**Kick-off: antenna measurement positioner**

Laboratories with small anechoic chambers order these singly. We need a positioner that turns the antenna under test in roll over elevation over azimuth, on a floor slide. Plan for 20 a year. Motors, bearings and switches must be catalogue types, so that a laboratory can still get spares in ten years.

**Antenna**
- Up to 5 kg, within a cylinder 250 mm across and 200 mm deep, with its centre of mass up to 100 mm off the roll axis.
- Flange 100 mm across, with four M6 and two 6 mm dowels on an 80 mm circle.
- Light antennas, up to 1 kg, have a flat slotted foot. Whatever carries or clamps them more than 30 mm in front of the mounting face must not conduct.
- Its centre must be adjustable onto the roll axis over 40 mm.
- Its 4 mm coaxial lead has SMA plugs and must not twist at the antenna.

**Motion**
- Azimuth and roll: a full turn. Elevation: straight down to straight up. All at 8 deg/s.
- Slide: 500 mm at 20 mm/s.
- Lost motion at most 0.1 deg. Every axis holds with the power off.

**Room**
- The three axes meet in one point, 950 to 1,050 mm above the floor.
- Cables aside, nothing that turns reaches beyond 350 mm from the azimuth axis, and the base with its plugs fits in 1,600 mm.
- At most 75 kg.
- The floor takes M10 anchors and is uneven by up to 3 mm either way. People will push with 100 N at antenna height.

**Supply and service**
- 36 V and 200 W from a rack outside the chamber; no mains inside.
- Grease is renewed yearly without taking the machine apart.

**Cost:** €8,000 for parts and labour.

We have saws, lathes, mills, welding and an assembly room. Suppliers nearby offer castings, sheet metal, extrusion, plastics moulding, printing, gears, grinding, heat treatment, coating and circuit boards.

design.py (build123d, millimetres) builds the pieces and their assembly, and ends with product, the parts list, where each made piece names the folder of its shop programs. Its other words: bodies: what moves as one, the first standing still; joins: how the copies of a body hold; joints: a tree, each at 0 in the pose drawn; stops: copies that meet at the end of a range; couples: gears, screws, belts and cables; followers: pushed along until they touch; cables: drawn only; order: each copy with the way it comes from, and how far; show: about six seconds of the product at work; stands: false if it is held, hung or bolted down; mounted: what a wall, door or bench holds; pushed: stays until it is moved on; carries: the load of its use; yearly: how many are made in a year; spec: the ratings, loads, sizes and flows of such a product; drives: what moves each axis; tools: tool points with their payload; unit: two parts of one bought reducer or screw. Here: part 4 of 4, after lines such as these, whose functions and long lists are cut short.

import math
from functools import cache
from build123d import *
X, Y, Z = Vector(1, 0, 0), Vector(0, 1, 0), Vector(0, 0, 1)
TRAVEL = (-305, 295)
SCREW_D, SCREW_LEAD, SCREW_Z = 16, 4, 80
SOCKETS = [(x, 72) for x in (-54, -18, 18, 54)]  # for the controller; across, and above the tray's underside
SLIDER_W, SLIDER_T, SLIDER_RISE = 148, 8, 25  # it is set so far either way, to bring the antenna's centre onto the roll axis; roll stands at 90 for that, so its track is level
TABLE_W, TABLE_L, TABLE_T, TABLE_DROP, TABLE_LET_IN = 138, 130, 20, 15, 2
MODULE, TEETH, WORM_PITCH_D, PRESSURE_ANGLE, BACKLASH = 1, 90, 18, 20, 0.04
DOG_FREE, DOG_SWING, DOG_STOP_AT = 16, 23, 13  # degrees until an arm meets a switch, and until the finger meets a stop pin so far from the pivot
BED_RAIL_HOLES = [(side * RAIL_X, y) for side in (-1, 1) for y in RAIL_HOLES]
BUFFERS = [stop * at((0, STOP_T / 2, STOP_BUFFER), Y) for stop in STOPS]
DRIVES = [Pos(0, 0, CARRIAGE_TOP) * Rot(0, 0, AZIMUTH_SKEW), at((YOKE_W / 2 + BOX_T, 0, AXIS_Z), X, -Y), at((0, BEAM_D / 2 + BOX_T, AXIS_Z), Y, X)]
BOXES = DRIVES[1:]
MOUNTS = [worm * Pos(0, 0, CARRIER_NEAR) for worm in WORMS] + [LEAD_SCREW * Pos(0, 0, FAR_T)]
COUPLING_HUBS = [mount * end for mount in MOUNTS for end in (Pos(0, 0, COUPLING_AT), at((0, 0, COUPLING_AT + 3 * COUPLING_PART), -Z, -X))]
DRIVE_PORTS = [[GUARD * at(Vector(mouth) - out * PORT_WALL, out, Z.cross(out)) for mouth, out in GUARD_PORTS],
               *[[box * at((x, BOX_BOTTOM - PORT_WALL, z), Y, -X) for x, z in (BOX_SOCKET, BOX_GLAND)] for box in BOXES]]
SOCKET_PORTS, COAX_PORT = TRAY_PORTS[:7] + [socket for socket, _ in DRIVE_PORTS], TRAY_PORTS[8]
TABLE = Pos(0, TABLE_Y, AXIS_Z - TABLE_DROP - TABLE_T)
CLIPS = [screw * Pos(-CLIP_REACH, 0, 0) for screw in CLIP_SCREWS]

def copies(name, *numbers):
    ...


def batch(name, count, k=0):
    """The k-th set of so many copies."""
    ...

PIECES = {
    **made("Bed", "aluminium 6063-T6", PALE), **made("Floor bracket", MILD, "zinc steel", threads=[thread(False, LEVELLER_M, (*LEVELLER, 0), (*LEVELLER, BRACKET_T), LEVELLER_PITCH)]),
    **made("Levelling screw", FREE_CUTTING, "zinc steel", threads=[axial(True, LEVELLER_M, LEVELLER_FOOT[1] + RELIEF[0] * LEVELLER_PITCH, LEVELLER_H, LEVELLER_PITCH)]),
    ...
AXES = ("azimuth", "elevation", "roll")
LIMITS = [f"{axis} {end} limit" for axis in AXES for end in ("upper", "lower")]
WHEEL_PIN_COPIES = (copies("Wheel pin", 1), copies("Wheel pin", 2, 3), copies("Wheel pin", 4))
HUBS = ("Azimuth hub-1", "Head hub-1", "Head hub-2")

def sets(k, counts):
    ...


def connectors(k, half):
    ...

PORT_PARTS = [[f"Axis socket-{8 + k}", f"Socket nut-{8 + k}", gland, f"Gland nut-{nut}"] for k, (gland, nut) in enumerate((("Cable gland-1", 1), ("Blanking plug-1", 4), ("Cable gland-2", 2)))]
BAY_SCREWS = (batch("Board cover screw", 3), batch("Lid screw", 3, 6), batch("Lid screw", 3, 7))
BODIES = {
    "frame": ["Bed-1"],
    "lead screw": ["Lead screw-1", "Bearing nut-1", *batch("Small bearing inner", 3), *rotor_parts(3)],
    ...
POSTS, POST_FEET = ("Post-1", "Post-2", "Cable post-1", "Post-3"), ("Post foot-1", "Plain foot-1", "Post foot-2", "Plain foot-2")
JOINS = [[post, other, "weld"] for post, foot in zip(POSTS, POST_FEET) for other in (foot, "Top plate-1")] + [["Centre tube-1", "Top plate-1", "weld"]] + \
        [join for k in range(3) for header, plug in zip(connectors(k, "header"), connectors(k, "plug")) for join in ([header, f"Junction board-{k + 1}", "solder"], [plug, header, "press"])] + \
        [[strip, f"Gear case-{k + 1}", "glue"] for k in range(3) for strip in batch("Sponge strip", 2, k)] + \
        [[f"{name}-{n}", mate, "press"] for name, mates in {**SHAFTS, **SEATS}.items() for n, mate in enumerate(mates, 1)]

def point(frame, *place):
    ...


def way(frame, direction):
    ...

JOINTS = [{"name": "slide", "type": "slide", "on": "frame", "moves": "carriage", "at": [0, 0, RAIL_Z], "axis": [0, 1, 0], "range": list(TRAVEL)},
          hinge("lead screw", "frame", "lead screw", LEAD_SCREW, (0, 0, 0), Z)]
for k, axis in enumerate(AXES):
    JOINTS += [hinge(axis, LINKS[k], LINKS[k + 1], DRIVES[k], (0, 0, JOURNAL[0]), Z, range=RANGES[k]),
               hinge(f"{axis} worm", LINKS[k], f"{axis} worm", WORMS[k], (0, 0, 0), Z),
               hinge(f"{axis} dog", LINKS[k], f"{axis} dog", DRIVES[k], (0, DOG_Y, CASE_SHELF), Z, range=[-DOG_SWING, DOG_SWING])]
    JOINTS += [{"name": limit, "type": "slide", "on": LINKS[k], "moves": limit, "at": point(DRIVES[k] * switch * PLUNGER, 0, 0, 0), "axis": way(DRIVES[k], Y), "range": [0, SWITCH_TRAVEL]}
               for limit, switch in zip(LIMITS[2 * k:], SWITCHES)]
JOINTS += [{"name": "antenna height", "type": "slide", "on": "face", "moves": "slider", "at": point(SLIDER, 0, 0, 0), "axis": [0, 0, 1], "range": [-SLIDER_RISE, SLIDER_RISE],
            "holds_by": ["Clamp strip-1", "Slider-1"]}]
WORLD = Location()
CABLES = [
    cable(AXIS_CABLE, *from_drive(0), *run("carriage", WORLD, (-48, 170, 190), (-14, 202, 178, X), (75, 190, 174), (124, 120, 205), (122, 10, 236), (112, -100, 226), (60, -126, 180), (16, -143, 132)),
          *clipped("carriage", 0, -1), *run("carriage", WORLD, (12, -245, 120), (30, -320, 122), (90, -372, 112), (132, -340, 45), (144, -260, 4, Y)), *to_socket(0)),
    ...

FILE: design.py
# ---------------------------------------------------------------- order of assembly
def put(names, direction=Z, travel=60, frame=WORLD):
    return {"put": [names] if isinstance(names, str) else names, "from": way(frame, direction), "travel": travel}


def group(name, *steps):
    return {"group": name, "steps": list(steps)}


def first(*names):
    return {"put": list(names)}


def rings(bearing, n):
    return [f"{bearing} inner-{n}", f"{bearing} outer-{n}"]


def sides(names, frame, direction, travel=40):
    """Half of these copies come from one side, and half from the other."""
    return [put(names[:len(names) // 2], direction, travel, frame), put(names[len(names) // 2:], -direction, travel, frame)]


def motor_steps(k):
    mount, (shaft_hub, motor_hub), (shaft_screw, motor_screw) = MOUNTS[k], batch("Coupling hub", 2, k), batch("Coupling screw", 2, k)
    return [put(shaft_hub, Z, 40, mount), put(shaft_screw, Y, 40, COUPLING_HUBS[2 * k]), put(batch("Coupling spider", 1, k), Z, 30, mount),
            put(batch("Motor mount", 1, k), Z, 60, mount), put(batch("Mount screw", 4, k), Z, 60, mount),
            group(f"motor {k + 1}", first(*sets(k, {"Motor flange": 1, "Motor stator": 1, "Motor rotor": 1})), put(motor_hub, -Z, 30, mount), put(motor_screw, Y, 40, COUPLING_HUBS[2 * k + 1])),
            put(f"@motor {k + 1}", Z, 40, mount), put(batch("Motor screw", 4, k), Z, 70, mount)]


def down(k, name, count=1, travel=60):
    return put(batch(name, count, k), Z, travel, DRIVES[k])


def port_steps(k):
    (socket, socket_nut, gland, gland_nut), (socket_port, gland_port) = PORT_PARTS[k], DRIVE_PORTS[k]
    return [put(socket, -Z, 20, socket_port), put(socket_nut, Z, 20, socket_port), put(gland, Z, 20, gland_port), put(gland_nut, -Z, 20, gland_port)]


def case_steps(k):
    """The gear case is fitted out on the bench."""
    axis, frame = AXES[k], DRIVES[k]
    return [group(f"{axis} case", first(f"Gear case-{k + 1}"), down(k, "Stop pin", 2), down(k, "Stop dog"), down(k, "Dog pivot"),
                  *[put([f"Limit switch-{n}", f"Switch plunger-{n}"], Z, 60, frame) for n in (2 * k + 1, 2 * k + 2)], down(k, "Switch screw", 4), down(k, "Proximity sensor"), down(k, "Sensor screw", 2)),
            put(f"@{axis} case", Z, 90, frame), down(k, "Case screw", 4)]


def wheel_steps(k):
    return [put(names, -Z, 60, DRIVES[k]) for names in (batch("Worm wheel", 1, k), batch("Wheel screw", 4, k), WHEEL_PIN_COPIES[k])]


def worm_steps(k, over_shaft=40):
    """The worm is preloaded in its carrier on the bench, and set to the wheel once that is fast on its shaft; then the case is greased and closed."""
    axis, frame = AXES[k], DRIVES[k]
    return [group(f"{axis} worm", first(f"Worm-{k + 1}"), put(rings("Worm bearing", 2 * k + 1), -Y, 20, frame), put(rings("Worm bearing", 2 * k + 2), Y, 40, frame)),
            group(f"{axis} worm unit", first(f"Worm carrier-{k + 1}"), put(f"@{axis} worm", Y, 110, frame), *motor_steps(k), put(f"Preload plug-{k + 1}", -Y, 20, frame), down(k, "Preload lock")),
            {"put": [f"@{axis} worm unit"], "path": [way(frame, X * 3.4), way(frame, Z * 70)]}, down(k, "Carrier screw", 4), put(batch("Mesh adjuster", 2, k), X, 20, frame),
            down(k, "Sponge strip", 2), down(k, "Lid gasket", travel=over_shaft),
            group(f"{axis} lid", first(f"Case lid-{k + 1}"), down(k, "Lip seal")), put(f"@{axis} lid", Z, over_shaft, frame),
            group(f"{axis} service lid", first(f"Service lid-{k + 1}"), down(k, "Grommet"), down(k, "Grease nipple"), down(k, "Standoff", 4)), put(f"@{axis} service lid", Z, 60, frame), down(k, "Lid screw", 6),
            group(f"{axis} board", first(f"Junction board-{k + 1}"), put(connectors(k, "header"), Z, 10, frame)), put(f"@{axis} board", Z, 60, frame), down(k, "Board screw", 4),
            put(connectors(k, "plug"), Z, 20, frame)]


def box_steps(k):
    axis, frame = AXES[k + 1], BOXES[k]
    return [put(f"Head key-{k + 2}", X, 20, frame), put(f"Head shim-{k + 1}", Z, 80, frame), put(f"Pilot ring-{k + 1}", Z, 80, frame),
            group(f"box {k + 1}", first(f"Box base-{k + 1}"), *port_steps(k + 1)), put(f"@box {k + 1}", Z, 80, frame), *case_steps(k + 1),
            group(f"{axis} wheel", first(HUBS[k + 1]), *wheel_steps(k + 1)), put(f"@{axis} wheel", Z, 90, frame), put(f"Hub nut-{k + 1}", Z, 30, frame),
            *worm_steps(k + 1), put(BAY_SCREWS[k + 1], Z, 60, frame), put(f"Hood-{k + 1}", Z, 150, frame), *sides(batch("Hood screw", 6, k), frame, -X)]


def clip_steps(*numbers):
    return [put(f"{name}-{n}", Z, 20, CLIPS[n - 1]) for n in numbers for name in ("Cable clip", "Clip screw")]


ORDER = [
    first("Bed-1"), *sides(batch("Floor bracket", 4), WORLD, -X), *sides(batch("Bracket screw", 8), WORLD, -X), put(batch("Levelling screw", 4), -Z, 30), put(batch("Levelling nut", 4)),
    put(batch("Guide rail", 2)), put(batch("Rail screw", len(BED_RAIL_HOLES))), put(batch("End sensor", 2), Z, 80), put(copies("Sensor screw", 7, 8, 9, 10), Z, 80), *clip_steps(6, 7, 8),
    # The azimuth drive is built on the carriage at the bench: there a sleeve backs the lower inner ring from below while the spindle is pressed in.
    group("flag", first("Flag bolt-1"), put("Flag nut-1")),
    group("spindle", first("Spindle-1"), put("Spindle key-1", X), put("Azimuth hub-1", -Z, 80), *wheel_steps(0)),
    group("board cover", first("Board cover-1"), *port_steps(0)),

    group("carriage", first("Carriage plate-1"), put("Nut block-1", -Z), put(batch("Nut block screw", 2)), put("@flag", -Z), put(batch("Column dowel", 2)),
          put(batch("Guide block", 4), -Z), put(batch("Guide block screw", 16)), put(rings("Azimuth bearing", 1)), *case_steps(0), put("@spindle", Z, 90), *worm_steps(0, 540),
          put("@board cover"), put(BAY_SCREWS[0])),
    put("@carriage", -Y, 900),
    put(batch("Stop block", 2), Z, 80), put(batch("Stop block screw", 4)), *[put([f"Buffer stud-{n}", f"Buffer-{n}"], Z, 20, BUFFERS[n - 1]) for n in (1, 2)],
    # The floating bearing is pressed onto the lead screw at the bench, with the screw's other end on the anvil.
    group("lead screw", first("Lead screw-1", "Lead nut-1"), put(rings("Small bearing", 1), -Y)), put("@lead screw", -Y, 1200), put(batch("Lead nut screw", 2), -Y),
    put("Far plate-1", Y), put(batch("Far plate screw", 4), Y), put(rings("Small bearing", 2), Y), put(rings("Small bearing", 3), Y), put("Lead screw shim-1", Y), put("Bearing nut-1", Y), *motor_steps(3),
    put("Near plate-1", -Y), put(batch("Near plate screw", 4), -Y),
    group("tray", first("Connector tray-1"), put(batch("Axis socket", 7), -Y, 30), put(batch("Socket nut", 7), Y), put("Coax socket-1", -Y, 30), put("Coax socket nut-1", Y),
          put("Cable gland-3", Y), put("Gland nut-3", -Y, 20)),
    put("@tray", Y, 200), put(batch("Tray screw", 2), -Z, 20), put("Coax plug-1", -Y, 15), put("Slide cover-1", Z, 120), *sides(batch("Cover screw", 6), WORLD, X),

    group("column", first("Top plate-1"), put("Centre tube-1", -Z), put(list(POSTS), -Z), put(list(POST_FEET), -Z)), put("@column", Z, 580), put(batch("Column screw", 4)),
    put(rings("Azimuth bearing", 2), Z, 130), put("Preload shim-1", Z, 110), put("Bearing cap-1", Z, 110), put(batch("Bearing cap screw", 4)), put("Spindle key-2", X), put("Neck-1", Z, 110), put("Yoke dowel-5"), put("Neck nut-1"),
    group("yoke base", first("Yoke base-1"), *sides(batch("Yoke dowel", 4), WORLD, X)), put("@yoke base"), put(batch("Neck screw", 6)),

    group("slider", first("Slider-1"), put("Antenna table-1", -Y), put(batch("Table screw", 4), Y), put("Antenna jaw-1"), put("Jaw bolt-1"), put("Jaw washer-1", -Z), put("Jaw nut-1", -Z)),
    group("face plate", first("Face plate-1"), put("Slider pin-1", -Y)),
    group("head", first("Cross beam-1"), put(rings("Head bearing", 4), Y, 70), put("Roll shaft-1", -Y, 140), put("Coax bush-1", Y), put("Bearing sleeve-1", Y, 130), put(rings("Head bearing", 3), Y, 100), *box_steps(1),
          put("Face dowel-1", -Y), put("@face plate", -Y), put(batch("Face plate screw", 4), -Y), put("@slider", -Y), put(batch("Clamp strip", 2), -Y), put(batch("Strip screw", 6), -Y),
          group("trunnion", first("Drive trunnion-1"), put("Head key-1", -Y)), put("@trunnion", X), put("Idle trunnion-1", -X)),
    put("Upright-1", X), put(batch("Upright screw", 3), X), put("@head", -X, 110), put("Upright-2", -X), put(batch("Upright screw", 3, 1), -X),
    put(rings("Head bearing", 2), -X), put("Head shim-3", -X), put("End cap-1", -X), put(batch("End cap screw", 4), -X), put(rings("Head bearing", 1), X, 100), *box_steps(0), put(batch("Beam clamp screw", 2), -Y),
    *clip_steps(1, 2, 3, 4, 5), *[put(f"Cable plug-{n}", Z, 20, port) for n, port in enumerate(SOCKET_PORTS[len(SOCKETS):], 1)],
]

product = {
    "name": "Antenna measurement positioner, roll over elevation over azimuth on a floor slide",
    "yearly": 20,
    "pieces": PIECES,
    "bodies": BODIES,
    "joins": JOINS,
    "joints": JOINTS,
    "stops": [{"joint": "slide", "at": end, "between": ["Nut block-1", f"Buffer-{n}"]} for n, end in enumerate(TRAVEL, 1)] +
             [{"joint": "antenna height", "at": end, "between": ["Slider-1", "Slider pin-1"]} for end in (-SLIDER_RISE, SLIDER_RISE)] +
             [{"joint": f"{axis} dog", "at": end, "between": [f"Stop dog-{k + 1}", pin]} for k, axis in enumerate(AXES) for end, pin in zip((-DOG_SWING, DOG_SWING), batch("Stop pin", 2, k))],
    "couples": [{"follows": "lead screw", "drive": "slide", "ratio": -360 / SCREW_LEAD, "between": ["Lead screw-1", "Lead nut-1"], "unit": True},
                *[{"follows": f"{axis} worm", "drive": axis, "ratio": -TEETH, "between": [f"Worm-{k + 1}", f"Worm wheel-{k + 1}"]} for k, axis in enumerate(AXES)]],
    "followers": [{"joint": f"{axis} dog", "between": [f"Stop dog-{k + 1}", *WHEEL_PIN_COPIES[k]], "pushed": True} for k, axis in enumerate(AXES)] +
                 [{"joint": limit, "between": [f"Switch plunger-{n + 1}", f"Stop dog-{n // 2 + 1}"], "toward": -1} for n, limit in enumerate(LIMITS)],
    # 0.6 N m at 120 rpm through 90:1 at 38 %, and 1.1 N m at 32 % from rest; the slide through Tr16x4 at 35 %. The hard stops bear 45 N m.
    "drives": [{"joint": "slide", "by": ["Motor stator-4", "Motor rotor-4"], "rated": 300, "peak": 600, "speed": 20},
               *[{"joint": axis, "by": [f"Motor stator-{k + 1}", f"Motor rotor-{k + 1}"], "rated": 20, "peak": 30, "speed": 8} for k, axis in enumerate(AXES)]],
    "tools": [{"on": "Antenna table-1", "at": point(TABLE, 0, -TABLE_L / 2, TABLE_T), "payload_kg": 5}],
    # Supply: the controller stands in a rack outside the chamber, and reaches the upper four 9-pin sockets (5 A a pin) on the tray.
    #   36 V, 5.5 A from its fused 200 W supply feeds four microstep drivers of 2.8 A peak a phase, which is the motors' rated 2 A rms; its latching stop button and the chamber's door switch open their contactor.
    #   24 V, fused at 0.5 A, feeds the sensors and the limit loops. No mains reaches the positioner; the cables' screens end on the plugs' shells.
    # All 9-pin sockets have the pins of the junction board's J1, so a swapped lead does no harm: 1 24 V, 2 0 V, 3 home, 4 upper limit, 5 lower limit, 6 B-, 7 B+, 8 A-, 9 A+.
    # Pins 3 to 5 go to inputs of 4.7 kohm to 0 V, so every sensor and switch sources 24 V; a limit that is reached, or whose lead is broken, reads 0 V.
    # Socket 1: slide motor (pins 6-9) by its own lead; both end sensors (pins 1 and 2; the far one signals on 4, the near one on 5) by their leads along the bed.
    # Sockets 4, 3, 2: azimuth, elevation, roll, linked pin to pin to the sockets below them. From each a screened cable (4 x 0.34 + 5 x 0.14 mm2), made up with a plug
    # at both ends, runs to the socket on its drive, and a pigtail from there pin to pin to J1 of the junction board:
    #   motor phases A and B to J2; 24 V, 0 V and the home input to the home sensor on J3;
    #   an upper and a lower limit input, each through its own normally closed switch on J4 (five poles, the middle one empty). An open switch bars only the steps toward it, so the axis backs off under power.
    # Homing, from anywhere: creep down to the lower limit, then up to the first pulse of the home sensor.
    # The worms and the lead screw lock themselves, so there are no brakes; the steppers count from their home sensors, without encoders.
    # The antenna's coax is a made-up lead with SMA plugs, which pass the roll shaft and the opened glands; it carries no supply. It enters the tray by a gland
    # and ends on the inner jack of the SMA socket, so the outer jack is free for the analyser.
    "cables": CABLES,
    "order": ORDER,
    "show": [{"move": {"slide": -200, "azimuth": -90}, "seconds": 1.5}, {"move": {"azimuth": 90}, "seconds": 2, "steady": True}, {"move": {"roll": 90, "elevation": -45, "azimuth": 0}, "seconds": 1.5},
             {"move": {"slide": 150, "roll": -90, "elevation": 30}, "seconds": 1.5}, {"move": {"slide": 0, "roll": 0, "elevation": 0}, "seconds": 1}],
    "carries": [{"on": ["Antenna table-1"], "newtons": 50}],
    "spec": {"grams": 65000,
             "volts": 36, "watts": 200, "mates": [["Motor mount-1", "NEMA 23"], ["Slider-1", "PCD 80"]]},
    "stands": False,  # four M10 anchors, which belong to the floor and are not drawn, hold the brackets by their levelling screws
    "mounted": batch("Floor bracket", 4),
}
